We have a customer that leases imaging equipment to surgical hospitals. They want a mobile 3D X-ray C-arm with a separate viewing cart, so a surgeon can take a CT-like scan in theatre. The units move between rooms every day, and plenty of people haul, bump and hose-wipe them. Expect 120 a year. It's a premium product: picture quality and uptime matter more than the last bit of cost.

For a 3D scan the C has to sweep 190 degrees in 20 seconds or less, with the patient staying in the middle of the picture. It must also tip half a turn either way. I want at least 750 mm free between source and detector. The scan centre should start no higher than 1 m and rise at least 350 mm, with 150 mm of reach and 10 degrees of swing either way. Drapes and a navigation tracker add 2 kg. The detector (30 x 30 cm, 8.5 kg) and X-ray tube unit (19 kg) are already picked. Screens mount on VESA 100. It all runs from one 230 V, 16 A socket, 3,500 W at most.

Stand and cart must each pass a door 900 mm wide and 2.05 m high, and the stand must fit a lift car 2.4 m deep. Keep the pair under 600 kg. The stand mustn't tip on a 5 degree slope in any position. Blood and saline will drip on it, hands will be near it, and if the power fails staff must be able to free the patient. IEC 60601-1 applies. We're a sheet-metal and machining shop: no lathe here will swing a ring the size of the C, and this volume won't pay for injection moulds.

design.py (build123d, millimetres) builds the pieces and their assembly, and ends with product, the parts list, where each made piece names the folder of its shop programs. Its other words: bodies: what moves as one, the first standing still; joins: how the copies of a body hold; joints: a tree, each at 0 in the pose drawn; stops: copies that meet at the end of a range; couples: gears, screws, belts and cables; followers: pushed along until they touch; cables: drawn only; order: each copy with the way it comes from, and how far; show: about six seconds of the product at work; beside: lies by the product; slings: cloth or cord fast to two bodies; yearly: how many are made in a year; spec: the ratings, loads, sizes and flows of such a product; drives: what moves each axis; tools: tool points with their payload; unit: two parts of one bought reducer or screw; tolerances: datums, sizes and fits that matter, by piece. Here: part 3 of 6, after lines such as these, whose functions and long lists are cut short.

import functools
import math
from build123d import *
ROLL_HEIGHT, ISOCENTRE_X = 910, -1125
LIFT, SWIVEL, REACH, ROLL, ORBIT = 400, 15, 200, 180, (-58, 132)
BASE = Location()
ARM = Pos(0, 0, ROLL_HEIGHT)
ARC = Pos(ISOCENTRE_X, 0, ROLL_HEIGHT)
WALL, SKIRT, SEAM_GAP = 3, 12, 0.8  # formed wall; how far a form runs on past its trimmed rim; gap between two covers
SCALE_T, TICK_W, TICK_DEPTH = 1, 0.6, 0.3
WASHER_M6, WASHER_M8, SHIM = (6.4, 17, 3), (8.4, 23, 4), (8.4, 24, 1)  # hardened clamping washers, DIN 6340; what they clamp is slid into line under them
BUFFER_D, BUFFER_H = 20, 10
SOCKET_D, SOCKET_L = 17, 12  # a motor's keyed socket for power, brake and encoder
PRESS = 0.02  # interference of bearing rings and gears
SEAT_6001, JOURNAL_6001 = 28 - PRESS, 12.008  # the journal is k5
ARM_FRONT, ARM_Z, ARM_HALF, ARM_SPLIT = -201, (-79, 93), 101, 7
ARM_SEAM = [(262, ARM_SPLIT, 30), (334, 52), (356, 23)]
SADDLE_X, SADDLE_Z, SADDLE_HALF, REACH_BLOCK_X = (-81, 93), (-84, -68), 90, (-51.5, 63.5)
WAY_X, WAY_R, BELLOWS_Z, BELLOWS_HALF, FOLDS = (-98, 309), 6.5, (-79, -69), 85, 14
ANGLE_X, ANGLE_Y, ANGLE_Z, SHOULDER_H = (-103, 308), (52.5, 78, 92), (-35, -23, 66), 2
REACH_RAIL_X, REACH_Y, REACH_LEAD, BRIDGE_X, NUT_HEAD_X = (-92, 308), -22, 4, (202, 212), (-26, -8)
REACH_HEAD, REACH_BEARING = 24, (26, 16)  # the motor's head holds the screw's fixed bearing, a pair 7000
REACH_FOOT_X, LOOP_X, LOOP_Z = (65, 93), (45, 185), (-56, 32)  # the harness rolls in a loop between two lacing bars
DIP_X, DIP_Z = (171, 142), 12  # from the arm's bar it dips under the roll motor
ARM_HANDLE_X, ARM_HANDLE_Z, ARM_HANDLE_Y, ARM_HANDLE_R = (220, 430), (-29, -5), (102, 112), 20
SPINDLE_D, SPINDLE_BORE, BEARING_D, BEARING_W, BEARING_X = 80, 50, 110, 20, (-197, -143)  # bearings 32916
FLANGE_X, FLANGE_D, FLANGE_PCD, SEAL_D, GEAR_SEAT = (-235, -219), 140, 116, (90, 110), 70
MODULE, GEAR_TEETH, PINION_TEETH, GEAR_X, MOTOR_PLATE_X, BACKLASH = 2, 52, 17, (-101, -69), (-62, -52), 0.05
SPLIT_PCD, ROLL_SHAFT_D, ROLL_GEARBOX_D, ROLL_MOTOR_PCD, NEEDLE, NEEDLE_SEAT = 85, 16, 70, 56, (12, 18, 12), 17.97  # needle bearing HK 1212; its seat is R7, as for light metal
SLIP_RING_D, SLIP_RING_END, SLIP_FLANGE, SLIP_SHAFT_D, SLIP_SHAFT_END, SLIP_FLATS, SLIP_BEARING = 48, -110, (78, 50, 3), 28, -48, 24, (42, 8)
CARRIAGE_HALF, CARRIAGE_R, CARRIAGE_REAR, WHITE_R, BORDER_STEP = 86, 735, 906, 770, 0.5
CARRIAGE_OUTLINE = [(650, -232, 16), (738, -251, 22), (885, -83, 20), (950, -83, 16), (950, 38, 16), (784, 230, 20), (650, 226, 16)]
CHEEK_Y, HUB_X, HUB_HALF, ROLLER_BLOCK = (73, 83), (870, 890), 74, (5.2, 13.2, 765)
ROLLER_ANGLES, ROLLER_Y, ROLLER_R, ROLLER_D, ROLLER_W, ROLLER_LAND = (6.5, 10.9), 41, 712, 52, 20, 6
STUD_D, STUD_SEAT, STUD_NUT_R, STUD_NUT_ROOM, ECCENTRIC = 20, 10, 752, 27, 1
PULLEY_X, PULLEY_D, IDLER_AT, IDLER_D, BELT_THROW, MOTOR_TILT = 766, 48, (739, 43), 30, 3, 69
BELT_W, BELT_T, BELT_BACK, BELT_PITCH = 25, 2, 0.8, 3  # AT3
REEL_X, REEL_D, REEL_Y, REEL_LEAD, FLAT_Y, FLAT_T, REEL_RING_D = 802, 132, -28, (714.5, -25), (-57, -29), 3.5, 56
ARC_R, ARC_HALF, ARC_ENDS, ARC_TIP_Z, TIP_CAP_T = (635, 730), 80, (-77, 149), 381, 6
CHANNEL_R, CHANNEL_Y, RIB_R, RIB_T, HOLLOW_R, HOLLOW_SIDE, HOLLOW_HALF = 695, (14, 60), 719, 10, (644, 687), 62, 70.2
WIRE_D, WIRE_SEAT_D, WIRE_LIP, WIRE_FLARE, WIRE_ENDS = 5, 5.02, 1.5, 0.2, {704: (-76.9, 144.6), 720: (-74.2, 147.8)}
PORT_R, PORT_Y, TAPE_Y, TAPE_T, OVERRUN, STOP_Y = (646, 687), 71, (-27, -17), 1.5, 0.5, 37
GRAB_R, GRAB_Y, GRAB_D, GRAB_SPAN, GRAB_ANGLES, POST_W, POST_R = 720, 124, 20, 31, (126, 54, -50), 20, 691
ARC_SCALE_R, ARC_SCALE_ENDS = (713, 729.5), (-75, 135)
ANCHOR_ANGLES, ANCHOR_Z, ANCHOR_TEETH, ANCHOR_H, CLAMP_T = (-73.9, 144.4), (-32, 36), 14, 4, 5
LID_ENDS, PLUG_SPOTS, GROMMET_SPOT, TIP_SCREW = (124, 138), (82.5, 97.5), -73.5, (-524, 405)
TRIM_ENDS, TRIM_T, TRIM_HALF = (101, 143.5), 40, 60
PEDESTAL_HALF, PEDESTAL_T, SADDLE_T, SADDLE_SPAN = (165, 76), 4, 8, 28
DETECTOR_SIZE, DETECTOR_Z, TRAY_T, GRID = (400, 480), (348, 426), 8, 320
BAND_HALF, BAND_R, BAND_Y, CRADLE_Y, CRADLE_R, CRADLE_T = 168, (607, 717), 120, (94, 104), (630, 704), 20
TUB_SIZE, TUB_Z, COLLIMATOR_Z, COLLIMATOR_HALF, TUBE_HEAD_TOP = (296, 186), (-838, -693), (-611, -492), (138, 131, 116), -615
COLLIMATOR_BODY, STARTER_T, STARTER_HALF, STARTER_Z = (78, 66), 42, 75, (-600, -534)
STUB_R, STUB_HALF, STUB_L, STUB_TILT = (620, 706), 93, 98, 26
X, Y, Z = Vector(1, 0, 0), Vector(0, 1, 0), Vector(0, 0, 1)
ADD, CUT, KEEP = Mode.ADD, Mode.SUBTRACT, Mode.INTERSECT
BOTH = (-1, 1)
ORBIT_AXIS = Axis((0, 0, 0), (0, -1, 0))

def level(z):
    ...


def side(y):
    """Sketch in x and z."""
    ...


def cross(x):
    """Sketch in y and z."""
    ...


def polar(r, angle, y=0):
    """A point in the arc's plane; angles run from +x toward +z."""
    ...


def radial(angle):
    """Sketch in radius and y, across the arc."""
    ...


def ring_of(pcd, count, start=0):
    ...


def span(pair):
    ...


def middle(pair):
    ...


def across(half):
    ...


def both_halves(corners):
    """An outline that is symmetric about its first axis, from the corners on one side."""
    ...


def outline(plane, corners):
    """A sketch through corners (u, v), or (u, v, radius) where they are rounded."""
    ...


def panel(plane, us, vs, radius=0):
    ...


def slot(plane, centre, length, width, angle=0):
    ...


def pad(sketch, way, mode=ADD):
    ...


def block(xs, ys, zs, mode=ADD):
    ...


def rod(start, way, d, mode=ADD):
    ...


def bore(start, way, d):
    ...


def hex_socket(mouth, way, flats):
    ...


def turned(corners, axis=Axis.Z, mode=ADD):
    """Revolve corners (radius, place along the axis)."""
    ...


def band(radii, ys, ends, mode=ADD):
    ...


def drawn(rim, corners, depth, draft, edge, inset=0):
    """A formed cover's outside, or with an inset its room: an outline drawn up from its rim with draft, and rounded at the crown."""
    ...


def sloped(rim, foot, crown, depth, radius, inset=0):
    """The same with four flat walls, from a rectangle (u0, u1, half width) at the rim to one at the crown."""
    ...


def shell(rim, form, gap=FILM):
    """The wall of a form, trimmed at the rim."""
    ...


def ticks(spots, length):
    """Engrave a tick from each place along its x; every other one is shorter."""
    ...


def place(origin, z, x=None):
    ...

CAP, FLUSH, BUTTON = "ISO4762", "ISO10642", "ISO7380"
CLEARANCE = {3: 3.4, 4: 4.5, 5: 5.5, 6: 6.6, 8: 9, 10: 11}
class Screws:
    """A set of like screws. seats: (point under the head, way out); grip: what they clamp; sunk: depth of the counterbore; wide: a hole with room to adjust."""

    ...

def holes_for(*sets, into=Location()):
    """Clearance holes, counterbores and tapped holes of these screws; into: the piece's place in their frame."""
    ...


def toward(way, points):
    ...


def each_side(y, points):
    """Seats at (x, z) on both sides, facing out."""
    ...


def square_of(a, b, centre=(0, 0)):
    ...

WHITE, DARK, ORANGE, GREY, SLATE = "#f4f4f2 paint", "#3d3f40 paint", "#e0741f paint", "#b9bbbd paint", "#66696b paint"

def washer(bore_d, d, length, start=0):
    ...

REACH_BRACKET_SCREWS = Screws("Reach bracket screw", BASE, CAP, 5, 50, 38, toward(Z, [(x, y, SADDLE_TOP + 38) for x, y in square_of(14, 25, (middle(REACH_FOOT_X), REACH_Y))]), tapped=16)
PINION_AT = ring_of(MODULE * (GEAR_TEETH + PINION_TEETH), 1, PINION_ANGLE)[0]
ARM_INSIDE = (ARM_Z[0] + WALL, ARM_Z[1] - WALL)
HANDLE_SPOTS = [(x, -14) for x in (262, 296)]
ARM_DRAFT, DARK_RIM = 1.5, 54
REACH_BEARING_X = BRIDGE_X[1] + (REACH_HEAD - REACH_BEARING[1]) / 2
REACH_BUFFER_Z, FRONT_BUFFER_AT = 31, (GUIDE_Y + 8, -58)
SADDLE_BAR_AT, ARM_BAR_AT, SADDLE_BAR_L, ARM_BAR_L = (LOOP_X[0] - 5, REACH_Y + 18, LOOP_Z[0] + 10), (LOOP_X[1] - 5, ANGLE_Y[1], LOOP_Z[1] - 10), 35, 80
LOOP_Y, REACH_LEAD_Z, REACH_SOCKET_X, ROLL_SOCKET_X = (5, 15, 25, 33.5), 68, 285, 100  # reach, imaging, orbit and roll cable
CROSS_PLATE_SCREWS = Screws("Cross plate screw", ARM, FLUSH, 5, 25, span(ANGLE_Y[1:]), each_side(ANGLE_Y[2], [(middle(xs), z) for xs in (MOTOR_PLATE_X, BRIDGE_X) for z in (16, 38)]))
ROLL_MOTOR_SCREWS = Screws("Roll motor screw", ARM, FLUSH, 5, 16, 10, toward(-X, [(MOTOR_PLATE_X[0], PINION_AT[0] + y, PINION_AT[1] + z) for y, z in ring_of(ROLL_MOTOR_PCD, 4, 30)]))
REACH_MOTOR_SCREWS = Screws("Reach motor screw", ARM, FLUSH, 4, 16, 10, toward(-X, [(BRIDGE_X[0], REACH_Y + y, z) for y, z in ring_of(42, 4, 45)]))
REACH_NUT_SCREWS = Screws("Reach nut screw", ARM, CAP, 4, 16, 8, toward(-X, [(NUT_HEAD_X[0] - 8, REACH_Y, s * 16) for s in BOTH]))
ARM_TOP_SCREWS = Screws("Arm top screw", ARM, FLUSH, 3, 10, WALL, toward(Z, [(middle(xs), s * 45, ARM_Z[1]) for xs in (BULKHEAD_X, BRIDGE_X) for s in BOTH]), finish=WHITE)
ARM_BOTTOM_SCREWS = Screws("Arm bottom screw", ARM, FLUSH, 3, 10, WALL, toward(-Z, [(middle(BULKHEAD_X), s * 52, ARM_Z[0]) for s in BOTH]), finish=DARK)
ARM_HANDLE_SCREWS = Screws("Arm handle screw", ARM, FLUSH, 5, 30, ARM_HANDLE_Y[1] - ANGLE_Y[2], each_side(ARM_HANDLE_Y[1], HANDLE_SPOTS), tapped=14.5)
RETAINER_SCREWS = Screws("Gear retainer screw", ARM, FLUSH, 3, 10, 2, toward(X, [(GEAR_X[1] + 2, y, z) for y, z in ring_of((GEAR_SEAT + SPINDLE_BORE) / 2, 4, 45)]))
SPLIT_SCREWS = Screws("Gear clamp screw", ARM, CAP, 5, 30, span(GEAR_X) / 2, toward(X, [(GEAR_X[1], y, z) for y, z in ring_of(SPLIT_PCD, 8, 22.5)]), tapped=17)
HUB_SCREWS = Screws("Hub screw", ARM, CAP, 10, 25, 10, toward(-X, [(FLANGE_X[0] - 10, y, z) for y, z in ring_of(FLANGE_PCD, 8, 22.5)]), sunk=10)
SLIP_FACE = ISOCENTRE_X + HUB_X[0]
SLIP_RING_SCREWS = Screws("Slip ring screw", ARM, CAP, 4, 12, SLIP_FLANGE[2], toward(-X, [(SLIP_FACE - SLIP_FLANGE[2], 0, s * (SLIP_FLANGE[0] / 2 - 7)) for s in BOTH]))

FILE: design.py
def make_bearing_ring(outer):
    """One ring of a tapered roller bearing; z points to the cone's back."""
    small, large = SPINDLE_D / 2 + 6, BEARING_D / 2 - 5
    with BuildPart() as ring:
        if outer:
            turned([(small + 0.05, 0), (BEARING_D / 2 + PRESS / 2, 0), (BEARING_D / 2 + PRESS / 2, BEARING_W - 1), (large + 0.05, BEARING_W - 1)])
        else:
            turned([(SPINDLE_D / 2 - PRESS / 2, 0), (small, 0), (large, BEARING_W - 1), (large - 1, BEARING_W), (SPINDLE_D / 2 - PRESS / 2, BEARING_W)])
    return ring.part


NUT_X = (BEARING_X[1] + BEARING_W, BEARING_X[1] + BEARING_W + 18)


def spindle_blank():
    r, inner, seat, face = SPINDLE_D / 2, SPINDLE_BORE / 2, GEAR_SEAT / 2 + PRESS / 2, FLANGE_X[0]
    with BuildPart() as spindle:
        turned([(inner, face - 4), (34.5, face - 4), (35, face - 3.5), (35, face), (FLANGE_D / 2, face), (FLANGE_D / 2, FLANGE_X[1]), (SEAL_D[0] / 2, FLANGE_X[1]), (SEAL_D[0] / 2, BEARING_X[0] - 1),
                (SEAL_D[0] / 2 - 1, BEARING_X[0]), (r, BEARING_X[0]), (r, GEAR_X[0] - 1.5), (r - 1.5, GEAR_X[0]), (seat, GEAR_X[0]), (seat, GEAR_X[1] - 1), (seat - 1, GEAR_X[1]), (inner, GEAR_X[1])], Axis.X)
    return spindle.part


KEY = (10, 8, 28)  # DIN 6885 A


def make_roll_spindle():
    with BuildPart() as spindle:
        add(spindle_blank())
        pad(slot(level(GEAR_SEAT / 2 - 5), (middle(GEAR_X), 0), KEY[2] + 0.02, KEY[0] + 0.02), Z * 6, CUT)
        holes_for(HUB_SCREWS, RETAINER_SCREWS)
    return spindle.part


def make_slip_ring():  # it lies in the spindle's bore and takes every lead across the roll joint, so the C may be turned without end
    length, width, t = SLIP_FLANGE
    with BuildPart() as housing:
        pad(slot(cross(SLIP_FACE), (0, 0), length, width, 90), -X * t)
        rod((SLIP_FACE, 0, 0), X * 8, SPINDLE_BORE - 0.1)
        rod((SLIP_FACE, 0, 0), X * (SLIP_RING_END - SLIP_FACE), SLIP_RING_D)
        bore((SLIP_FACE + 10, 0, 0), X * (SLIP_RING_END - SLIP_FACE - 10), SLIP_SHAFT_D + 0.1)
        bore((SLIP_FACE + 10, 0, 0), X * (SLIP_BEARING[1] + 0.1), SLIP_BEARING[0] + 0.1)
        holes_for(SLIP_RING_SCREWS)
    return housing.part


def make_slip_ring_shaft():  # its flats stand in the motor plate's fork
    start = SLIP_FACE + 10.05
    with BuildPart() as shaft:
        rod((start, 0, 0), X * (SLIP_SHAFT_END - start), SLIP_SHAFT_D)
        rod((start, 0, 0), X * SLIP_BEARING[1], SLIP_BEARING[0])  # its own bearing
        for s in BOTH:
            block((MOTOR_PLATE_X[0] - 4, SLIP_SHAFT_END), (s * SLIP_FLATS / 2, s * SLIP_SHAFT_D), across(SLIP_SHAFT_D), CUT)
    return shaft.part


def make_gear_retainer():
    with BuildPart() as ring:
        rod((GEAR_X[1], 0, 0), X * 2, GEAR_SEAT + 5)
        bore((GEAR_X[1], 0, 0), X * 2, SPINDLE_BORE)
        holes_for(RETAINER_SCREWS)
    return ring.part


def make_lock_nut():  # turned by a pin spanner and locked by three screws, all from its face
    top = span(NUT_X)
    with BuildPart() as nut:
        add(washer(SPINDLE_D, 105, top))
        for x, y in ring_of(93, 4, 45):
            bore((x, y, top), -Z * 8, 6.1)
        for x, y in ring_of(93, 3):
            hex_socket((x, y, top), -Z * 4, 3)
    return nut.part


def make_key(width, height, length):
    with BuildPart() as key:
        pad(slot(Plane.XY, (0, 0), length, width), Z * height)
    return key.part


def make_gear(teeth, width, bore_d, key_w, key_to):
    """An involute spur gear, 20 degrees, with a tooth and the keyway on +x."""
    pitch = MODULE * teeth / 2
    base, root, tip = pitch * math.cos(math.radians(20)), pitch - 1.25 * MODULE, pitch + MODULE

    def flank(r, s):
        roll = math.acos(min(1, base / r))
        half = (math.pi * MODULE / 2 - BACKLASH) / (2 * pitch) + math.tan(math.radians(20)) - math.radians(20) - math.tan(roll) + roll
        return r * math.cos(half), s * r * math.sin(half)

    start = max(base, root - 0.2)
    with BuildPart() as gear:
        with BuildSketch():
            with BuildLine():
                for s in BOTH:
                    ThreePointArc(flank(start, s), flank(pitch, s), flank(tip, s))
                Line(flank(tip, -1), flank(tip, 1))
                Polyline(flank(start, -1), flank(root - 0.5, -1), flank(root - 0.5, 1), flank(start, 1))
            tooth = make_face(mode=Mode.PRIVATE)
            Circle(root)
            with PolarLocations(0, teeth):
                add(tooth)
            Circle(bore_d / 2, mode=CUT)
            Rectangle(key_to, key_w, align=(Align.MIN, Align.CENTER), mode=CUT)
        extrude(amount=width)
    return gear.part


ROLL_GEAR, GEAR_HALF = ((GEAR_TEETH, span(GEAR_X) / 2, GEAR_SEAT + play, KEY[0] + key_play, GEAR_SEAT / 2 + 3.3) for play, key_play in ((0, 0.04), (0.06, 0.8)))
ROLL_PINION = (PINION_TEETH, span(GEAR_X), ROLL_SHAFT_D, 5.04, ROLL_SHAFT_D / 2 + 2.3)
ON_GEAR, ON_GEAR_HALF = (place((x, 0, 0), X, Z) for x in (GEAR_X[0], middle(GEAR_X)))


def make_roll_gear():
    with BuildPart() as gear:
        add(make_gear(*ROLL_GEAR))
        holes_for(SPLIT_SCREWS, into=ON_GEAR)
    return gear.part


def make_gear_half():  # turned against the keyed half until each bears on one flank of the pinion, then clamped: the mesh has no play
    with BuildPart() as gear:
        add(make_gear(*GEAR_HALF))
        holes_for(SPLIT_SCREWS, into=ON_GEAR_HALF)
    return gear.part


def make_motor_plate():
    low, fork, crotch = ANGLE_Z[1] + 1, SLIP_FLATS / 2 + 0.2, SLIP_SHAFT_D / 2 + 2
    with BuildPart() as plate:
        pad(outline(cross(MOTOR_PLATE_X[0]), [(-ANGLE_Y[1], low), (-fork, low, 3), (-fork, crotch, 6), (fork, crotch, 6), (fork, low, 3), (ANGLE_Y[1], low),
                                              (ANGLE_Y[1], 88, 6), (0, 88, 20), (-ANGLE_Y[1], 50, 10)]), X * span(MOTOR_PLATE_X))
        bore((MOTOR_PLATE_X[0], *PINION_AT), X * span(MOTOR_PLATE_X), 40.05)
        holes_for(CROSS_PLATE_SCREWS, ROLL_MOTOR_SCREWS)
    return plate.part


def make_roll_motor():
    x, (y, z) = MOTOR_PLATE_X[1], PINION_AT
    with BuildPart() as motor:
        rod((x - 3, y, z), X * 3, 40)
        rod((x, y, z), X * 72, ROLL_GEARBOX_D)
        pad(panel(cross(x + 72), (y - 30, y + 30), (z - 30, z + 30), 7), X * 118)
        rod((x + 190, y, z), X * 22, 50)
        rod((ROLL_SOCKET_X, LOOP_Y[3] + 6, DIP_Z), -X * 3 * SOCKET_L, SOCKET_D)
        rod((ROLL_SOCKET_X - 2 * SOCKET_L, LOOP_Y[3] + 6, DIP_Z), Z * (z - DIP_Z), SOCKET_D - 3)
        bore((x - 3, y, z), X * 30, ROLL_SHAFT_D + 3.1)
        holes_for(ROLL_MOTOR_SCREWS)
    return motor.part


def make_output_shaft(d, inside, free, key, journal):
    """A reducer's shaft with its key on +x; z = 0 is its shoulder. journal: diameter and length of its stepped end."""
    r, tip, end = d / 2 - 0.015, journal[0] / 2, free + journal[1]
    with BuildPart() as shaft:
        turned([(0, -inside), (d / 2 + 1.5, -inside), (d / 2 + 1.5, 0), (r, 0), (r, free - 0.5), (d / 2 - 0.5, free), (tip, free), (tip, end - 0.5), (tip - 0.5, end), (0, end)])
        block((0, d / 2 + 2), across(2.5), key)
    return shaft.part


def make_bridge():
    with BuildPart() as bridge:
        pad(outline(cross(BRIDGE_X[0]), [(-ANGLE_Y[1], ANGLE_Z[1] + 0.5), (ANGLE_Y[1], ANGLE_Z[1] + 0.5), (ANGLE_Y[1], ARM_INSIDE[1], 8), (-ANGLE_Y[1], ARM_INSIDE[1], 8)]), X * span(BRIDGE_X))
        bore((BRIDGE_X[0], REACH_Y, 0), X * span(BRIDGE_X), 22.05)
        bore((BRIDGE_X[0], REACH_Y, REACH_BUFFER_Z), X * span(BRIDGE_X), 6)
        pad(panel(cross(BRIDGE_X[0]), (LOOP_Y[0] - 5, 48), (ANGLE_Z[0] - 10, LOOP_Z[1] + 16), 8), X * span(BRIDGE_X), CUT)  # the harness's loop rolls through here
        bore((BRIDGE_X[0], LOOP_Y[0], REACH_LEAD_Z), X * span(BRIDGE_X), SOCKET_D + 3)
        holes_for(CROSS_PLATE_SCREWS, REACH_MOTOR_SCREWS, ARM_TOP_SCREWS)
    return bridge.part


def make_reach_motor():
    x = BRIDGE_X[1]
    with BuildPart() as motor:
        pad(panel(cross(x), (REACH_Y - 20, REACH_Y + 20), across(20), 4), X * (REACH_HEAD + 100))
        rod((x, REACH_Y, 0), -X * 3, 22)
        rod((REACH_SOCKET_X, REACH_Y, 20), Z * SOCKET_L, SOCKET_D)
        bore((x - 3, REACH_Y, 0), X * 43, 12.1)
        bore((REACH_BEARING_X - 0.05, REACH_Y, 0), X * (REACH_BEARING[1] + 0.1), REACH_BEARING[0] + 0.1)
        holes_for(REACH_MOTOR_SCREWS)
    return motor.part


def make_reach_screw():
    with BuildPart() as screw:
        rod((NUT_HEAD_X[0] - 13, REACH_Y, 0), X * (BRIDGE_X[1] + 39.9 - NUT_HEAD_X[0] + 13), 12)
        rod((REACH_BEARING_X, REACH_Y, 0), X * REACH_BEARING[1], REACH_BEARING[0])  # its fixed bearing
    return screw.part


def make_reach_nut():
    x = NUT_HEAD_X[0]
    with BuildPart() as nut:
        pad(slot(cross(x), (REACH_Y, 0), 42, 26, 90), -X * 8)
        rod((x, REACH_Y, 0), X * (span(NUT_HEAD_X) - 1), 22)
        bore((x - 8, REACH_Y, 0), X * 30, 12.1)
        holes_for(REACH_NUT_SCREWS)
    return nut.part


def make_reach_bracket():
    (front, rear), low, top = NUT_HEAD_X, SADDLE_Z[1], SADDLE_Z[1] + REACH_BRACKET_SCREWS.grip
    with BuildPart() as bracket:
        pad(outline(side(REACH_Y - 18), [(REACH_FOOT_X[0], low), (REACH_FOOT_X[1], low), (REACH_FOOT_X[1], top), (rear, top, 9), (rear, REACH_BUFFER_Z + 11, 3), (front, REACH_BUFFER_Z + 11, 3),
                                         (front, low + 14, 6), (REACH_FOOT_X[0], low + 14, 9)]), Y * 36)
        bore(SADDLE_BAR_AT, -Y * 12, 5)
        bore((front, REACH_Y, 0), X * span(NUT_HEAD_X), 23)  # the nut is centred on its screw, then tightened
        holes_for(REACH_NUT_SCREWS)
        holes_for(REACH_BRACKET_SCREWS, into=ARM)
    return bracket.part


def arm_half_width(depth):
    return ARM_HALF - depth * math.tan(math.radians(ARM_DRAFT))


ARM_TOP_RIM, ARM_BOTTOM_RIM = level(ARM_SPLIT), Plane((0, 0, DARK_RIM), x_dir=X, z_dir=-Z)


def arm_top_form(inset=0):
    depth = ARM_Z[1] - ARM_SPLIT
    return sloped(ARM_TOP_RIM, (ARM_FRONT - 40, 378, ARM_HALF), (ARM_FRONT - 36, 311, arm_half_width(depth)), depth, 16, inset)

def arm_bottom_form(inset=0):
    foot, crown = (ARM_FRONT - 40, 374, arm_half_width(ARM_SPLIT - DARK_RIM)), (ARM_FRONT - 34, 319, arm_half_width(ARM_SPLIT - ARM_Z[0]))
    return sloped(ARM_BOTTOM_RIM, foot, crown, DARK_RIM - ARM_Z[0], 14, inset)


def arm_seam(gap):
    """All that lies under the seam between the arm's covers, seen from the side."""
    (x0, z0, r), (x1, z1), (x2, z2) = ARM_SEAM
    return outline(side(-150), [(-300, z0 + gap), (x0, z0 + gap, r), (x1, z1 + gap, 11), (x2, z2 + gap, 11), (400, z2 + gap), (400, -120), (-300, -120)])


def make_arm_top():
    with BuildPart() as cover:
        shell(ARM_TOP_RIM, arm_top_form)
        split(bisect_by=cross(ARM_FRONT + SEAM_GAP / 2))
        pad(arm_seam(0), Y * 300, CUT)
        holes_for(ARM_TOP_SCREWS)
    return cover.part


def make_arm_bottom():
    with BuildPart() as cover:
        shell(ARM_BOTTOM_RIM, arm_bottom_form)
        split(bisect_by=cross(ARM_FRONT + SEAM_GAP / 2))
        pad(arm_seam(-SEAM_GAP), Y * 300, KEEP)
        pad(panel(level(ARM_Z[0] - 1), WAY_X, across(SADDLE_HALF + 2), WAY_R), Z * 25, CUT)  # the saddle's way, closed by two bellows
        holes_for(ARM_BOTTOM_SCREWS)
        for x, z in HANDLE_SPOTS:
            bore((x, -120, z), Y * 240, 11)
    return cover.part


def arm_handle_blank():
    (inner, outer), (front, rear), t = ARM_HANDLE_Y, ARM_HANDLE_X, span(ARM_HANDLE_Y)
    with BuildPart() as bar:
        pad(outline(level(ARM_HANDLE_Z[0]), both_halves([(front, outer), (rear, outer, ARM_HANDLE_R + t)])), Z * span(ARM_HANDLE_Z))
        pad(outline(level(ARM_HANDLE_Z[0]), both_halves([(front, inner), (rear - t, inner, ARM_HANDLE_R)])), Z * span(ARM_HANDLE_Z), CUT)
    return bar.part


def make_arm_handle():
    outer, (front, rear), (low, top) = ARM_HANDLE_Y[1], ARM_HANDLE_X, ARM_HANDLE_Z
    with BuildPart() as handle:
        add(arm_handle_blank())
        pad(outline(side(-outer), [(front, top), (front + 16, low, 14), (rear, low), (rear, top)]), Y * 2 * outer, KEEP)
        holes_for(ARM_HANDLE_SCREWS)
    return handle.part


# ---------------------------------------------------------------- carriage: orbit guide and drive
ALL_ROLLERS = [(v * angle, s * ROLLER_Y) for v in BOTH for angle in ROLLER_ANGLES for s in BOTH]
ROLLER_PLACES = [place(polar(ROLLER_R, a, y), polar(1, a), polar(1, a + math.copysign(90, a))) for a, y in ALL_ROLLERS]
BELT_R = (RIB_R, RIB_R + BELT_T)
BLOCK_MID_R = (CARRIAGE_R + ROLLER_BLOCK[2]) / 2 + 1
BLOCK_BOLT_SPOTS = [(p.X, p.Z) for p in (polar(BLOCK_MID_R, v * a) for v in BOTH for a in (8.7, 12.4))]
FRAME_PIN_SPOTS = [(middle(HUB_X), v * 38) for v in BOTH] + [(p.X, p.Z) for p in (polar(BLOCK_MID_R, v * a) for v in BOTH for a in (6.1, 10.5))]
GEARBOX_Y, BRACKET_Y, BRACKET_X, EAR_T, EAR_Y, IDLER_W = 16, (-27, -15), (728, 786), 10, 12, 29
BLOCK_BACK = middle(ROLLER_BLOCK[:2])  # the way that a roller block's back faces
HEAD_LEAD, REEL_HUB, REEL_NOSE_R = (middle(BRACKET_Y), 30), 30, 16
ORBIT_BARREL = Plane((PULLEY_X, (GEARBOX_Y + CHEEK_Y[0]) / 2, 0), x_dir=Y, z_dir=polar(1, MOTOR_TILT))
ORBIT_SOCKET = Vector(PULLEY_X, GEARBOX_Y - SOCKET_L + 1.5, 0) + ORBIT_BARREL.z_dir * 130


def on_block_back(along, off, y=0):
    """A point on the upper roller block's back, or off it."""
    return polar(ROLLER_BLOCK[2] * math.cos(math.radians(BLOCK_BACK - ROLLER_BLOCK[0])) + off, BLOCK_BACK, y) + polar(along, BLOCK_BACK + 90)


CHEEK_SCREWS = Screws("Carriage screw", ARC, FLUSH, 8, 25, span(CHEEK_Y), each_side(CHEEK_Y[1], [(middle(HUB_X), z) for z in (-58, 0, 58)] + BLOCK_BOLT_SPOTS))
ORBIT_MOTOR_SCREWS = Screws("Orbit motor screw", ARC, FLUSH, 5, 20, span(CHEEK_Y), toward(Y, [(PULLEY_X + x, CHEEK_Y[1], z) for x, z in ring_of(52, 4, 45)]))
REEL_SCREWS = Screws("Cable reel screw", ARC, FLUSH, 5, 20, span(CHEEK_Y), toward(-Y, [(REEL_X + x, -CHEEK_Y[1], z) for x, z in ring_of(80, 4, 45)]))
IDLER_BRACKET_SCREWS = Screws("Idler bracket screw", ARC, CAP, 6, 25, EAR_T, [((p.X, y, v * p.Z), polar(1, v * BLOCK_BACK)) for p in [on_block_back(-35, EAR_T)] for v in BOTH for y in across(6)])
IDLER_PIVOTS = [(IDLER_AT[0] - BELT_THROW / math.sqrt(2), s * (IDLER_AT[1] + BELT_THROW / math.sqrt(2))) for s in BOTH]  # in the middle of their throw
BELT_IDLER_SCREWS = Screws("Belt idler screw", ARC, CAP, 8, 30, span(BRACKET_Y), toward(-Y, [(x, BRACKET_Y[0], z) for x, z in IDLER_PIVOTS]), wide=8.2)
HEAD_SCREWS = Screws("Orbit encoder screw", ARC, CAP, 4, 16, 6, toward(-X, [(BRACKET_X[0] - 6, middle(BRACKET_Y), s * 18) for s in BOTH]))
TRACK_GUARD_T = 6
TRACK_GUARD_SCREWS = Screws("Track guard screw", ARC, CAP, 6, 20, TRACK_GUARD_T, [(polar(BLOCK_MID_R, v * ROLLER_BLOCK[1], s * 20) + way * TRACK_GUARD_T, way)
                                                                               for v in BOTH for way in [polar(1, v * (ROLLER_BLOCK[1] + 90))] for s in BOTH])
BORDER_SCREWS = Screws("Carriage border screw", ARC, FLUSH, 3, 12, WALL - BORDER_STEP, each_side(CARRIAGE_HALF - BORDER_STEP, [(740, -171), (752, 62)]), finish=DARK, tapped=10.5)
DARK_SCREWS = Screws("Carriage dark screw", ARC, FLUSH, 3, 12, WALL, each_side(CARRIAGE_HALF, [(845, -30)]), finish=DARK, tapped=10.5)
WHITE_SCREWS = Screws("Carriage white screw", ARC, FLUSH, 3, 12, WALL, each_side(CARRIAGE_HALF, [(774, 185), (850, 50)]), finish=WHITE, tapped=10.5)


def dowel_holes():
    for s in BOTH:
        for x, z in FRAME_PIN_SPOTS:
            bore((x, s * (CHEEK_Y[1] + 1), z), Y * -s * 24, 10)


def make_carriage_cheek(s):
    with BuildPart() as cheek:
        pad(outline(side(s * CHEEK_Y[0]), [(690, -215), (732, -228, 12), (872, -70), (HUB_X[1], -70, 4), (HUB_X[1], 80, 8), (777, 211, 10), (690, 208)]), Y * s * span(CHEEK_Y))
        bore((0, -100, 0), Y * 200, 2 * CARRIAGE_R + 4)
        pad(outline(side(-100), [(790, -65, 10), (835, -65, 10), (778, -130, 10)]), Y * 200, CUT)
        pad(outline(side(-100), [(790, 70, 10), (858, 70, 10), (780, 160, 10)]), Y * 200, CUT)
        bore((REEL_X, -CHEEK_Y[0], 0), -Y * span(CHEEK_Y), REEL_RING_D + 1)
        holes_for(CHEEK_SCREWS, ORBIT_MOTOR_SCREWS, REEL_SCREWS, BORDER_SCREWS, DARK_SCREWS, WHITE_SCREWS)
        dowel_holes()
        for x, z in IDLER_PIVOTS:  # for the keys that tighten the belt
            bore((x, -100, z), Y * 200, 11)
    return cheek.part


def make_hub_plate():
    with BuildPart() as hub:
        pad(panel(cross(HUB_X[0]), across(CHEEK_Y[0]), across(HUB_HALF - 4), 3), X * span(HUB_X))
        bore((HUB_X[0], 0, 0), X * span(HUB_X), SPINDLE_BORE)
        bore((HUB_X[1], 0, 0), -X * 4.5, 70.05)
        holes_for(CHEEK_SCREWS)
        holes_for(HUB_SCREWS, SLIP_RING_SCREWS, into=Pos(ISOCENTRE_X, 0))
        dowel_holes()
    return hub.part


def make_roller_block():  # a flat for each pair of rollers, and a reamed seat for each stud
    start, end, outer = ROLLER_BLOCK
    on_flat = lambda flat, angle: polar(CARRIAGE_R / math.cos(math.radians(angle - flat)), angle)
    corners = [on_flat(ROLLER_ANGLES[0], start), on_flat(ROLLER_ANGLES[0], middle(ROLLER_ANGLES)), on_flat(ROLLER_ANGLES[1], end), polar(outer, end), polar(outer, start)]
    with BuildPart() as carrier:
        pad(outline(side(-CHEEK_Y[0]), [(p.X, p.Z) for p in corners]), Y * 2 * CHEEK_Y[0])
        for spot in ROLLER_PLACES[len(ROLLER_PLACES) // 2:]:
            out, axis = Plane(spot).z_dir, (spot * Pos(ECCENTRIC, 0, -ROLLER_R)).position
            bore(axis + out * CARRIAGE_R, out * STUD_SEAT, STUD_D)
            bore(axis + out * CARRIAGE_R, out * 40, 13)
            bore(axis + out * STUD_NUT_R, out * 20, STUD_NUT_ROOM)
        holes_for(CHEEK_SCREWS, TRACK_GUARD_SCREWS, IDLER_BRACKET_SCREWS)
        dowel_holes()
    return carrier.part


def make_track_guard():
    """Its tongues keep fingers from the rollers and the belt's bight, and one carries the buffer."""
    (rib, lip), tip, root, angle = CHANNEL_Y, CHANNEL_R + FLAT_T + 2, ARC_R[1] + 3.5, ROLLER_BLOCK[1]
    with BuildPart() as guard:
        pad(outline(radial(angle), both_halves([(ROLLER_BLOCK[2], lip - 3, 3), (tip, lip - 3, 3), (tip, rib + 3, 3), (root, rib + 3, 2)])), polar(TRACK_GUARD_T, angle + 90))
        for s in BOTH:
            bore(polar(ROLLER_R, angle, s * STOP_Y), polar(TRACK_GUARD_T, angle + 90), 6)
        holes_for(TRACK_GUARD_SCREWS)
    return guard.part


def make_wedge_roller():  # its hollow flanks are drawn straight
    r, half, land = ROLLER_D / 2, ROLLER_W / 2, ROLLER_LAND / 2
    with BuildPart() as roller:
        turned([(STUD_D / 2 + 0.02, -half), (r + land - half, -half), (r, -land), (r, land), (r + land - half, half), (STUD_D / 2 + 0.02, half)])
    return roller.part


STUD_STEPS = [r - ROLLER_R for r in (CARRIAGE_R, CARRIAGE_R + STUD_SEAT - 0.5, STUD_NUT_R, STUD_NUT_R + 11.5)]


def make_roller_stud():
    """Along z, outward from the roller's middle: bearing seat, collar, eccentric and thread, with a socket to set it by."""
    collar, eccentric, _, end = STUD_STEPS
    with BuildPart() as stud:
        turned([(0, -ROLLER_W / 2), (STUD_D / 2, -ROLLER_W / 2), (STUD_D / 2, ROLLER_W / 2 + 0.04), (14, ROLLER_W / 2 + 0.04), (14, collar), (0, collar)])
        rod((ECCENTRIC, 0, collar), Z * (eccentric - collar), STUD_D - 0.04)
        rod((ECCENTRIC, 0, collar), Z * (end - collar), 12)
        hex_socket((ECCENTRIC, 0, end), -Z * 6, 6)
    return stud.part


def make_orbit_motor():
    depth = CHEEK_Y[0] - GEARBOX_Y
    with BuildPart() as motor:
        rod((PULLEY_X, GEARBOX_Y, 0), Y * depth, 68)
        rod(ORBIT_BARREL.origin, ORBIT_BARREL.z_dir * 44, 50)
        pad(panel(ORBIT_BARREL.offset(40), across(depth / 2 - 0.5), across(28), 7), ORBIT_BARREL.z_dir * 120)
        rod(ORBIT_SOCKET - Y * SOCKET_D / 2, Y * (SOCKET_L + SOCKET_D / 2), SOCKET_D)
        rod(ORBIT_SOCKET, -Z * (SOCKET_L + SOCKET_D / 2), SOCKET_D - 3)
        bore((PULLEY_X, GEARBOX_Y, 0), Y * 30, 17.1)
        holes_for(ORBIT_MOTOR_SCREWS)
    return motor.part


def make_orbit_pulley():  # AT3, 50 teeth, drawn as its pitch cylinder
    with BuildPart() as pulley:
        rod((0, 0, -14), Z * 28, PULLEY_D)
        bore((0, 0, -14), Z * 28, 14)
        block((0, 9.3), across(2.52), across(14), CUT)
    return pulley.part


def make_belt_bight():
    """The bight that the idlers lift over the pulley; it runs along the belt, and is drawn with the carriage."""
    idler, pulley, gap, spread = Vector(IDLER_AT), Vector(PULLEY_X, 0), 0.05, (PULLEY_D + IDLER_D) / 2 + BELT_T
    leaves = Vector(1, 0).get_angle(idler - pulley) - math.degrees(math.acos(spread / (idler - pulley).length))
    under = 180 + Vector(1, 0).get_angle(idler)
    on = lambda centre, r, angle, s: (centre.X + r * math.cos(math.radians(angle)), s * (centre.Y + r * math.sin(math.radians(angle))))
    faces = (PULLEY_D / 2 + gap, PULLEY_D / 2 + BELT_T - gap)
    with BuildPart() as bight:
        with BuildSketch(side(BELT_W / 2)):
            with BuildLine():
                for r in faces:
                    ThreePointArc(on(pulley, r, leaves, -1), on(pulley, r, 0, 1), on(pulley, r, leaves, 1))
                    for s in BOTH:
                        Line(on(pulley, r, leaves, s), on(idler, spread - r, 180 + leaves, s))
                        ThreePointArc(*(on(idler, spread - r, angle, s) for angle in (180 + leaves, (180 + leaves + under) / 2, under)))
                for s in BOTH:
                    Line(*(on(idler, spread - r, under, s) for r in faces))
            make_face()
        extrude(amount=BELT_W)
    return bight.part


def make_belt_idler():  # turned about its screw by the socket in its bush, each takes up 4 mm of belt either way
    r, near, far = IDLER_D / 2, -BRACKET_Y[1] - BELT_W / 2 - 0.2, -BRACKET_Y[1] + BELT_W / 2 + 0.2
    with BuildPart() as idler:
        turned([(0, 0), (10, 0), (10, 1), (r + 2.5, 1), (r + 2.5, near), (r, near), (r, far), (r + 2.5, far), (r + 2.5, IDLER_W), (0, IDLER_W)])
        bore((BELT_THROW, 0, 0), Z * BELT_IDLER_SCREWS.tapped, 8)
        hex_socket((BELT_THROW, 0, IDLER_W), -Z * 6, 6)
    return idler.part


def make_idler_bracket():  # it spans both roller blocks
    (front, rear), (near, far) = BRACKET_X, BRACKET_Y
    ear = [(p.X, p.Z, r) for p, r in ((on_block_back(-47, EAR_T), 8.5), (on_block_back(-24, EAR_T), 3), (on_block_back(-24, 0), 0), (on_block_back(-65, 0), 8.5))]
    with BuildPart() as bracket:
        pad(outline(side(near), both_halves([(rear, ear[3][1], 10), *ear, (front, ear[3][1], 3)])), Y * (EAR_Y - near))
        block((front, rear), (far, EAR_Y), across(ear[3][1] + 9), CUT)
        bore((PULLEY_X, far, 0), Y * (near - far), 24)
        bore((PULLEY_X, far, 0), -Y * 9, SEAT_6001)
        bore((front, *HEAD_LEAD), X * (rear - front), 7)
        holes_for(IDLER_BRACKET_SCREWS, BELT_IDLER_SCREWS, HEAD_SCREWS)
    return bracket.part


def make_read_head():  # it reads the arc itself, 1 mm over the tape
    x = BRACKET_X[0]
    with BuildPart() as head:
        block((x - 6, x), (BRACKET_Y[0], BRACKET_Y[1] - 1), across(24))
        block((CHANNEL_R + TAPE_T + 1, x - 6), TAPE_Y, across(12))
        holes_for(HEAD_SCREWS)
    return head.part


def make_cable_reel():
    """A spring reel that lays the flat cable into the near channel. Its drum holds 2.7 m on a 64 mm core, with the spring beside it; a slip ring in the core takes the stroke's 7.5 turns."""
    reach = Vector(REEL_X, 0) - Vector(REEL_LEAD)
    with BuildPart() as reel:
        rod((REEL_X, -CHEEK_Y[0], 0), Y * (CHEEK_Y[0] + REEL_Y), REEL_D)
        rod((REEL_X, -CHEEK_Y[0], 0), -Y * (span(CHEEK_Y) - 1), REEL_RING_D)
        rod((REEL_X, REEL_Y, 0), Y * (BRACKET_Y[1] - REEL_Y), REEL_HUB)
        pad(slot(side(FLAT_Y[0] - 1), tuple(Vector(REEL_LEAD) + reach / 2)[:2], reach.length + 2 * REEL_NOSE_R, 2 * REEL_NOSE_R, Vector(1, 0).get_angle(reach)), Y * (span(FLAT_Y) + 2))
        holes_for(REEL_SCREWS)
    return reel.part


CARRIAGE_RIM = side(-SEAM_GAP)
POINTER_AT, POINTER_CORNERS = (756, -10), [(-14, 0, 1), (10, -13, 1), (10, 13, 1)]


def carriage_form(inset=0):
    return drawn(CARRIAGE_RIM, CARRIAGE_OUTLINE, CARRIAGE_HALF - SEAM_GAP, 2.5, 9, inset)


def white_field(gap):
    with BuildSketch(side(0)) as field:
        add(panel(Plane.XY, (600, 1000), (ARM_SPLIT + gap, 300)))
        Circle(WHITE_R + gap, mode=CUT)
        fillet(field.vertices().sort_by_distance((WHITE_R, ARM_SPLIT, 0))[0], 42 - gap)
    return field.sketch


def make_carriage_cover(white):
    with BuildPart() as cover:
        shell(CARRIAGE_RIM, carriage_form)
        split(bisect_by=cross(CARRIAGE_REAR), keep=Keep.BOTTOM)
        bore((0, 0, 0), -Y * 100, 2 * CARRIAGE_R)
        block((0, 702), across(CARRIAGE_HALF), (200, 240), CUT)  # squares the upper wall's sharp end
        pad(white_field(SEAM_GAP / 2 if white else -SEAM_GAP / 2), -Y * 100, KEEP if white else CUT)
        if white:
            holes_for(WHITE_SCREWS)
        else:
            bore((0, -CARRIAGE_HALF, 0), Y * BORDER_STEP, 2 * WHITE_R)
            holes_for(BORDER_SCREWS, DARK_SCREWS)
    return cover.part


def make_pointer():
    with BuildPart() as pointer:
        pad(outline(Plane.XY, POINTER_CORNERS), Z * SCALE_T)
    return pointer.part


# ---------------------------------------------------------------- arc
GRAB_POSTS = [(a + v * (GRAB_SPAN / 2), s) for s in BOTH for a in GRAB_ANGLES for v in BOTH]
ON_ANCHORS = [Rot(0, -angle, 0) * turn for angle, turn in zip(ANCHOR_ANGLES, (Rot(180, 0, 0), BASE))]  # x outward, z toward the belt's end
ANCHOR_TOP, CABLE_ANCHOR, CABLE_ENTRY_D = RIB_R + ANCHOR_H, -74.9, 20
WIRE_OFF = (max(WIRE_ENDS) - min(WIRE_ENDS)) / 2
WIRE_Y = ROLLER_Y + (ROLLER_D + ROLLER_LAND) / 2 + (WIRE_D / 2 + 0.02) * math.sqrt(2) - WIRE_OFF
WIRE_LOCKS = [(r, ends[k] + (2 * k - 1) * math.degrees((WIRE_D / 2 + 0.05) / r)) for (r, ends), k in zip(WIRE_ENDS.items(), (1, 0))]  # cradle end and tip cap close the other ends
STOP_FACES = [radial(limit + s * (OVERRUN + ROLLER_BLOCK[1])).offset(s * (TRACK_GUARD_T + BUFFER_H)) for s, limit in zip(BOTH, ORBIT)]
TIP_X = tuple(-math.sqrt(r * r - ARC_TIP_Z ** 2) for r in reversed(ARC_R))
CRADLE_ANGLES = (ARC_ENDS[0], -180 - ARC_ENDS[0])
STUB_RIM = Plane((0, 0, 0), x_dir=polar(1, CRADLE_ANGLES[1]), z_dir=polar(1, CRADLE_ANGLES[1] - 90))
STUB_FACE = STUB_RIM.location * Pos(middle(STUB_R), 0, STUB_L) * Rot(0, -STUB_TILT, 0)
LASER_SPOTS, TUBE_LASER_SPOTS, LASER_L, WINDOW_D = [(0, -205), (-178, 0)], [(94, 0), (0, 73)], 60, 9
TUBE_LASER_Z, GUARD_SENSOR, SENSOR_Y, SENSOR_X = COLLIMATOR_Z[1] - LASER_L - 9, (120, 14, 4), 219, -95

POST_SCREWS = Screws("Grab post screw", ARC, CAP, 6, 20, 8, [(polar(POST_R, a, s * (ARC_HALF + 8)), Y * s) for a, s in GRAB_POSTS])
CLAMP_SCREWS = Screws("Belt clamp screw", ARC, FLUSH, 6, 20, ANCHOR_H + CLAMP_T, [((spot * Pos(ANCHOR_TOP + CLAMP_T, 0, z)).position, Plane(spot).x_dir) for spot in ON_ANCHORS for z in (15, 29)])
ORBIT_STOP_TOP = Plane(polar(ROLLER_R + BUFFER_D / 2, CABLE_ANCHOR, STOP_Y), x_dir=Y, z_dir=polar(1, CABLE_ANCHOR))
ORBIT_STOP_SCREWS = Screws("Orbit stop screw", ARC, FLUSH, 6, 35, ROLLER_R + BUFFER_D / 2 - CHANNEL_R + 0.15, toward(ORBIT_STOP_TOP.z_dir, [ORBIT_STOP_TOP.from_local_coords((0, s * 10)) for s in BOTH]))
CABLE_ANCHOR_SCREWS = Screws("Cable anchor screw", ARC, CAP, 4, 20, 12, [(polar(CHANNEL_R + 12, a, middle(FLAT_Y)), polar(1, a)) for a in (CABLE_ANCHOR - 1.3, CABLE_ANCHOR + 1.3)])
TIP_SCREWS = Screws("Tip cap screw", ARC, FLUSH, 4, 16, TIP_CAP_T, toward(-Z, [(x, s * (HOLLOW_HALF + ARC_HALF) / 2, ARC_TIP_Z - TIP_CAP_T) for s in BOTH for x in (-600, -565, -530)]))
TRIM_SCREWS = Screws("Trim weight screw", ARC, FLUSH, 8, 25, HOLLOW_R[0] - ARC_R[0], [(polar(ARC_R[0], a, s * 30), polar(-1, a)) for a in (LID_ENDS[0] + 3.5, LID_ENDS[1] - 3.5) for s in BOTH])
LID_SCREWS = Screws("Lid screw", ARC, FLUSH, 3, 10, 3, [(polar(ARC_R[0] - 3, a, s * 45), polar(-1, a)) for a in (LID_ENDS[0] + 1.2, LID_ENDS[1] - 1.2) for s in BOTH], finish=WHITE, tapped=9.5)
PEDESTAL_SCREWS = Screws("Pedestal screw", ARC, CAP, 8, 20, SADDLE_T, [(polar(ARC_R[0] - SADDLE_T, a, s * 42), polar(-1, a)) for a in (81, 90, 99) for s in BOTH], tapped=10)
DETECTOR_SCREWS = Screws("Detector screw", ARC, BUTTON, 6, 20, TRAY_T + WASHER_M6[2], toward(Z, [(x, y, DETECTOR_Z[1] + WASHER_M6[2]) for x, y in square_of(290, 340)]), finish=WHITE, wide=11)
DETECTOR_COVER_SCREWS = Screws("Detector cover screw", ARC, FLUSH, 3, 10, WALL, toward(-Z, [(x, y, DETECTOR_Z[0]) for x, y in square_of(290, 360)]), finish=WHITE)
GRID_SCREWS = Screws("Grid screw", ARC, FLUSH, 3, 10, WALL, toward(-Z, [(0, s * (GRID / 2 - 8), DETECTOR_Z[0]) for s in BOTH]))
PORT_SEATS = [(r, s * PORT_Y) for r in PORT_R for s in BOTH]
END_SCREWS = Screws("Cradle end screw", ARC, CAP, 8, 30, 11, [(polar(r, ARC_ENDS[0], y) + polar(11, ARC_ENDS[0] - 90), polar(1, ARC_ENDS[0] - 90)) for r, y in PORT_SEATS], sunk=9)
NOSE_SCREWS = Screws("Nose weight screw", ARC, CAP, 8, 30, 11, [(polar(r, CRADLE_ANGLES[1], y) + polar(11, CRADLE_ANGLES[1] + 90), polar(1, CRADLE_ANGLES[1] + 90)) for r, y in PORT_SEATS], sunk=9)
CRADLE_SCREWS = Screws("Cradle screw", ARC, FLUSH, 6, 20, span(CRADLE_Y), each_side(CRADLE_Y[1], [(u * p.X, p.Z) for u in BOTH for p in (
    polar(r, ARC_ENDS[0]) + polar(CRADLE_T / 2, ARC_ENDS[0] - 90) for r in (CRADLE_R[0] + 7, middle(CRADLE_R), CRADLE_R[1] - 7))]))
TUBE_SCREWS = Screws("Tube head screw", ARC, BUTTON, 8, 30, span(CRADLE_Y) + WASHER_M8[2], each_side(CRADLE_Y[1] + WASHER_M8[2], square_of(140, 34, (0, -655))), wide=13)
COLLIMATOR_SCREWS = Screws("Collimator screw", ARC, CAP, 6, 16, 6, toward(Z, [(x, y, TUBE_HEAD_TOP + 6) for x, y in square_of(184, 100)]))
COLLIMATOR_COVER_SCREWS = Screws("Collimator cover screw", ARC, FLUSH, 3, 10, WALL, toward(Z, [(s * 66, 0, COLLIMATOR_Z[1]) for s in BOTH]), finish=WHITE)
STARTER_SCREWS = Screws("Starter screw", ARC, CAP, 4, 45, STARTER_T - 5, toward(-X, [(5 - COLLIMATOR_BODY[0] - STARTER_T, s * 45, middle(STARTER_Z)) for s in BOTH]), sunk=5)
TUB_SCREWS = Screws("Tube cover screw", ARC, FLUSH, 3, 10, WALL, toward(-Z, [(x, y, TUB_Z[0]) for x, y in square_of(170, 110)]), finish=WHITE)
BAND_SPOTS = [(s * 108, -645) for s in BOTH]
BAND_SCREWS = Screws("Band screw", ARC, FLUSH, 3, 10, WALL, each_side(BAND_Y, BAND_SPOTS), finish=WHITE)
STUB_SCREWS = Screws("Nose cover screw", ARC, FLUSH, 3, 10, WALL, [((STUB_FACE * Pos(0, s * 45)).position, Plane(STUB_FACE).z_dir) for s in BOTH], finish=WHITE)


def arc_section(plane, open_seats=False):
    """The extrusion in radius and y. Each wire is laid in a seat whose lips are then rolled down on it; the die's small radii are left out."""
    (inner, outer), (rib, lip), (r0, r1), lobe = ARC_R, CHANNEL_Y, HOLLOW_R, 9
    flank, floor = WIRE_Y + WIRE_OFF - WIRE_LIP * math.sqrt(2), ROLLER_Y + ROLLER_D / 2 + 1
    groove = [(ROLLER_R + s * (flank - y), y) for s, y in ((-1, lip), (-1, floor), (1, floor), (1, lip))]
    rim = both_halves([(RIB_R, rib), (CHANNEL_R, rib), (CHANNEL_R, lip), *groove, (outer, lip), (outer, ARC_HALF - 0.5), (outer - 0.5, ARC_HALF), (inner, ARC_HALF, 5)])
    hollow = both_halves([(r1, HOLLOW_SIDE), (r1 - lobe, HOLLOW_SIDE), (r1 - lobe, HOLLOW_HALF), (r0 + lobe + 3, HOLLOW_HALF), (r0 + lobe + 3, HOLLOW_SIDE), (r0, HOLLOW_SIDE)])
    with BuildSketch(plane) as section:
        add(outline(Plane.XY, rim))
        add(outline(Plane.XY, hollow), mode=CUT)
        add(panel(Plane.XY, (CHANNEL_R, RIB_R - RIB_T), across(rib - 5)), mode=CUT)
        with Locations(*((r, s * WIRE_Y) for r in WIRE_ENDS for s in BOTH)):  # all four seats come from the one die, since no lathe here swings the arc and no cutter gets behind its lips
            Circle(WIRE_SEAT_D / 2, mode=CUT)
        if open_seats:  # as extruded, each seat widens toward the middle of its groove
            for r, s in ((r, s) for r in WIRE_ENDS for s in BOTH):
                with Locations(Pos(r, s * WIRE_Y) * Rot(0, 0, -s * (45 if r < ROLLER_R else 135))):
                    Polygon(*both_halves([(WIRE_LIP + 0.5, WIRE_SEAT_D / 2 + WIRE_FLARE), (0, WIRE_SEAT_D / 2)]), align=None, mode=CUT)
    return section.sketch


def arc_blank(open_seats=False):
    with BuildPart() as arc:
        revolve(arc_section(radial(ARC_ENDS[0]), open_seats), ORBIT_AXIS, span(ARC_ENDS))
    return arc.part


def make_arc(open_seats=False):
    with BuildPart() as arc:
        add(arc_blank(open_seats))
        block((-700, -400), across(100), (ARC_TIP_Z - 100, ARC_TIP_Z), CUT)
        holes_for(POST_SCREWS, CLAMP_SCREWS, ORBIT_STOP_SCREWS, CABLE_ANCHOR_SCREWS, TIP_SCREWS, TRIM_SCREWS, LID_SCREWS, PEDESTAL_SCREWS, END_SCREWS)
        for seat in TRIM_SCREWS.seats:
            bore(seat.position, Plane(seat).z_dir, 2.24 * TRIM_SCREWS.d)
        for s in BOTH:
            for angle in PLUG_SPOTS:
                bore(polar(middle(HOLLOW_R) + 1, angle, s * ARC_HALF), Y * -s * 12, 16)
            bore(polar(middle(HOLLOW_R) + 1, GROMMET_SPOT, s * ARC_HALF), Y * -s * 12, 20)
            bore((TIP_SCREW[0], s * ARC_HALF, TIP_SCREW[1]), Y * -s * 12, 8)
            for radius, angle in WIRE_LOCKS:
                bore(polar(radius, angle, s * ARC_HALF), Y * -s * (ARC_HALF - WIRE_Y), 5)
        bore(polar(ARC_R[0] - 1, 90), Z * 12, 22)  # detector lead
        bore(polar(CHANNEL_R + 1, CABLE_ANCHOR, middle(FLAT_Y)), polar(-10, CABLE_ANCHOR), CABLE_ENTRY_D)  # the flat cable's way in
    return arc.part


def round_bar(radius, d, ends, wall=0):
    with BuildPart() as bar:
        with BuildSketch(radial(ends[0])):
            with Locations((radius, 0)):
                Circle(d / 2)
                if wall:
                    Circle(d / 2 - wall, mode=CUT)
        revolve(axis=ORBIT_AXIS, revolution_arc=span(ends))
    return bar.part


def make_race_wire(radius):  # it bears on the metal of its seat
    return round_bar(radius, WIRE_D, WIRE_ENDS[radius])


GRAB_ENDS = across(GRAB_SPAN / 2 - math.degrees(POST_W / 2 / GRAB_R) - 0.01)


def make_grab_rail():
    return round_bar(GRAB_R, GRAB_D, GRAB_ENDS, 2)


def make_grab_post():
    """x is the arc's radius, y stands off its side; rail and post pass the carriage by more than 25 mm."""
    foot, neck, head = ARC_HALF + 8, POST_R + 19, GRAB_D / 2 + 2
    with BuildPart() as post:
        pad(outline(level(-POST_W / 2), [(POST_R - 11, ARC_HALF), (neck, ARC_HALF), (neck, ARC_HALF + 20, 6), (GRAB_R + head, GRAB_Y - 10, 8), (GRAB_R + head, GRAB_Y + head, 11), (GRAB_R - head, GRAB_Y + head, 9),
                                         (POST_R + 7, GRAB_Y - 14, 10), (POST_R + 7, foot, 1.5), (POST_R - 11, foot, 2)]), Z * POST_W)
        bore((POST_R, ARC_HALF, 0), Y * 8, CLEARANCE[6])
    return post.part


def make_arc_scale():
    half = span(ARC_SCALE_ENDS) / 2
    with BuildPart() as strip:
        with BuildSketch(Plane.XZ):
            with Locations((middle(ARC_SCALE_R), SCALE_T / 2)):
                Rectangle(span(ARC_SCALE_R), SCALE_T)
        revolve(axis=Axis.Z, revolution_arc=2 * half)
        ticks([Rot(0, 0, angle) * Pos(ARC_SCALE_R[0] + 4, 0, SCALE_T) for angle in range(5, int(2 * half), 5)], 10)
    return strip.part


def tooth_gaps(width):
    """Where the belt's teeth lie in an anchor."""
    return [(z - width / 2, z + width / 2) for z in (ANCHOR_Z[0] + BELT_PITCH * (k + 0.5) for k in range(ANCHOR_TEETH))]


BELT_END = ANCHOR_Z[0] + BELT_PITCH * ANCHOR_TEETH
RAMP_ANGLE = math.degrees(math.atan(-ANCHOR_Z[0] / RIB_R) + math.acos(RIB_R / math.hypot(ANCHOR_TOP - BELT_T, ANCHOR_Z[0])))


def belt_end():
    """It leaves the rib at a tangent, and lies in the anchor with its teeth."""
    (x0, z0), (x1, z1) = ((p.X, p.Z) for p in (polar(r, -RAMP_ANGLE) for r in BELT_R))
    with BuildPart() as end:
        pad(outline(side(-BELT_W / 2), [(x0, z0), (x1, z1), (ANCHOR_TOP, ANCHOR_Z[0]), (ANCHOR_TOP, BELT_END), (ANCHOR_TOP - BELT_BACK, BELT_END),
                                        (ANCHOR_TOP - BELT_BACK, ANCHOR_Z[0]), (ANCHOR_TOP - BELT_T, ANCHOR_Z[0])]), Y * BELT_W)
        for tooth in tooth_gaps(BELT_PITCH / 2):
            block((ANCHOR_TOP - BELT_T, ANCHOR_TOP - BELT_BACK), across(BELT_W / 2), tooth)
    return end.part


def make_belt():  # the teeth are drawn only in the anchors
    with BuildPart() as belt:
        band(BELT_R, across(BELT_W / 2), (ANCHOR_ANGLES[0] + RAMP_ANGLE - 0.05, ANCHOR_ANGLES[1] - RAMP_ANGLE + 0.05))
        add([spot * belt_end() for spot in ON_ANCHORS])
    return belt.part


def make_belt_anchor():
    rib = CHANNEL_Y[0]
    with BuildPart() as anchor:
        block((RIB_R - 2, ANCHOR_TOP), across(rib), ANCHOR_Z)
        bore((0, -rib, 0), Y * 2 * rib, 2 * RIB_R)
        block((ANCHOR_TOP - BELT_BACK, ANCHOR_TOP), across(rib), (ANCHOR_Z[0], BELT_END + 0.5), CUT)
        for gap in tooth_gaps(BELT_PITCH / 2 + 0.1):
            block((ANCHOR_TOP - BELT_T, ANCHOR_TOP), across(rib), gap, CUT)
        for seat in CLAMP_SCREWS.seats[2:]:
            bore((ON_ANCHORS[1].inverse() * seat).position, -X * 12, CLEARANCE[6])
    return anchor.part


def make_belt_clamp():  # it keeps the teeth in mesh; no screw passes through the belt
    with BuildPart() as clamp:
        pad(panel(cross(ANCHOR_TOP), across(CHANNEL_Y[0]), (ANCHOR_Z[0], ANCHOR_Z[1] + 2), 3), X * CLAMP_T)
        holes_for(CLAMP_SCREWS, into=ON_ANCHORS[1])
    return clamp.part


def make_orbit_cable():
    y, out = middle(FLAT_Y), polar(1, CABLE_ANCHOR)
    with BuildPart() as flat:
        band((CHANNEL_R, CHANNEL_R + FLAT_T), FLAT_Y, (CABLE_ANCHOR, math.degrees(math.atan2(*REEL_LEAD[::-1]))))
        band((CHANNEL_R, CHANNEL_R + CABLE_ANCHOR_SCREWS.grip), (FLAT_Y[0] - 1, FLAT_Y[1] + 1), (CABLE_ANCHOR - 1.8, CABLE_ANCHOR + 1.8))
        rod(out * (CHANNEL_R + 2) + Y * y, out * (middle(HOLLOW_R) - 7 - CHANNEL_R), CABLE_ENTRY_D - 0.2)
        for seat in CABLE_ANCHOR_SCREWS.seats:
            bore(seat.position + Plane(seat).z_dir, Plane(seat).z_dir * -20, CLEARANCE[4])
    return flat.part


def make_encoder_tape():
    with BuildPart() as tape:
        band((CHANNEL_R, CHANNEL_R + TAPE_T), TAPE_Y, (ORBIT[0] - 4, ORBIT[1] + 4))
    return tape.part


def make_orbit_stop():  # the lower buffer meets its face squarely
    with BuildPart() as stop:
        band((CHANNEL_R, ARC_R[1]), (STOP_Y - BUFFER_D / 2, STOP_Y + BUFFER_D / 2), (ARC_ENDS[0] + 0.4, ARC_ENDS[0] + 6))
        for face in (STOP_FACES[0], ORBIT_STOP_TOP):
            split(bisect_by=face, keep=Keep.BOTTOM)
        holes_for(ORBIT_STOP_SCREWS)
    return stop.part


def make_tip_stop():  # welded to the tip cap for the upper buffer
    face = STOP_FACES[1]
    near, far = (face.origin + face.x_dir * (ROLLER_R + s * BUFFER_D / 2) for s in BOTH)
    with BuildPart() as stop:
        pad(outline(side(STOP_Y - BUFFER_D / 2), [(near.X, ARC_TIP_Z), (near.X, near.Z), (far.X, far.Z), (far.X - 6, far.Z), (far.X - 12, ARC_TIP_Z)]), Y * BUFFER_D)
    return stop.part


def make_tip_cap():
    with BuildPart() as cap:
        pad(panel(level(ARC_TIP_Z), (TIP_X[0] - 2, TIP_X[1] + 2), across(ARC_HALF + 1), 5), -Z * TIP_CAP_T)
        holes_for(TIP_SCREWS)
    return cap.part

def make_trim_weight():  # with the nose weight it balances orbit and roll to about 30 N m
    with BuildPart() as weight:
        band((HOLLOW_R[0], HOLLOW_R[0] + TRIM_T), across(TRIM_HALF), TRIM_ENDS)
        for seat in TRIM_SCREWS.seats:
            bore(seat.position, Plane(seat).z_dir * -(TRIM_SCREWS.grip + TRIM_SCREWS.tapped), TRIM_SCREWS.d)
    return weight.part


def make_lid():
    with BuildPart() as lid:
        band((ARC_R[0] - 3, ARC_R[0]), across(ARC_HALF - 6), LID_ENDS)
        holes_for(LID_SCREWS)
    return lid.part


def make_plug(d, lead=0, grip=0.05):
    """A plastic plug for a hole of d, or a bush if a lead passes; the ribs that grip are left out."""
    r = d / 2 + grip
    with BuildPart() as plug:
        turned([(lead / 2, -6), (r, -6), (r, 0), (d / 2 + 2, 0), (d / 2 + 1, 1), (lead / 2, 1.4)])
    return plug.part


# ---------------------------------------------------------------- detector and tube head
def make_pedestal_wall():
    (length, half), t, low = PEDESTAL_HALF, PEDESTAL_T, DETECTOR_Z[1]
    with BuildPart() as wall:
        pad(outline(level(low), [(-length, 0), (-length, -half, 2 * t), (length, -half, 2 * t), (length, 0), (length - t, 0), (length - t, t - half, t), (t - length, t - half, t), (t - length, 0)]), Z * 220)
        shoulder = math.sqrt((ARC_R[0] - 0.5) ** 2 - length ** 2)
        with BuildSketch(side(0)):
            Circle(ARC_R[0] - 0.5)
            Rectangle(2 * (length - 2 * t), 2 * ARC_R[0], mode=KEEP)
            Rectangle(2 * length, 2 * shoulder)
        extrude(amount=half, mode=KEEP)
    return wall.part


def make_pedestal_saddle():
    with BuildPart() as saddle:
        band((ARC_R[0] - SADDLE_T, ARC_R[0]), across(PEDESTAL_HALF[1] - PEDESTAL_T), (90 - SADDLE_SPAN / 2, 90 + SADDLE_SPAN / 2))
        bore(polar(ARC_R[0] - SADDLE_T - 1, 90), Z * 12, 26)
        holes_for(PEDESTAL_SCREWS)
    return saddle.part


def make_detector_tray():
    with BuildPart() as tray:
        pad(panel(level(DETECTOR_Z[1]), across(DETECTOR_SIZE[0] / 2), across(DETECTOR_SIZE[1] / 2), 16), -Z * TRAY_T)
        pad(panel(level(DETECTOR_Z[1]), across(140), across(58), 12), -Z * TRAY_T, CUT)
        for x, y in LASER_SPOTS:
            bore((x, y, DETECTOR_Z[1] - TRAY_T), Z * 6, 8)
        holes_for(DETECTOR_SCREWS)
    return tray.part


def make_detector():
    low, top = DETECTOR_Z[0] + WALL, DETECTOR_Z[1] - TRAY_T
    with BuildPart() as detector:
        pad(panel(level(low), across(166), across(192), 10), Z * 32)
        pad(panel(level(low + 32), across(110), across(130), 10), Z * 24)
        for x, y in square_of(290, 340):
            rod((x, y, low + 32), Z * (top - low - 32), 26)
        holes_for(DETECTOR_SCREWS, DETECTOR_COVER_SCREWS, GRID_SCREWS)
    return detector.part


def make_grid():
    with BuildPart() as grid:
        pad(panel(level(DETECTOR_Z[0]), across(GRID / 2), across(GRID / 2), 12), Z * WALL)
        holes_for(GRID_SCREWS)
    return grid.part
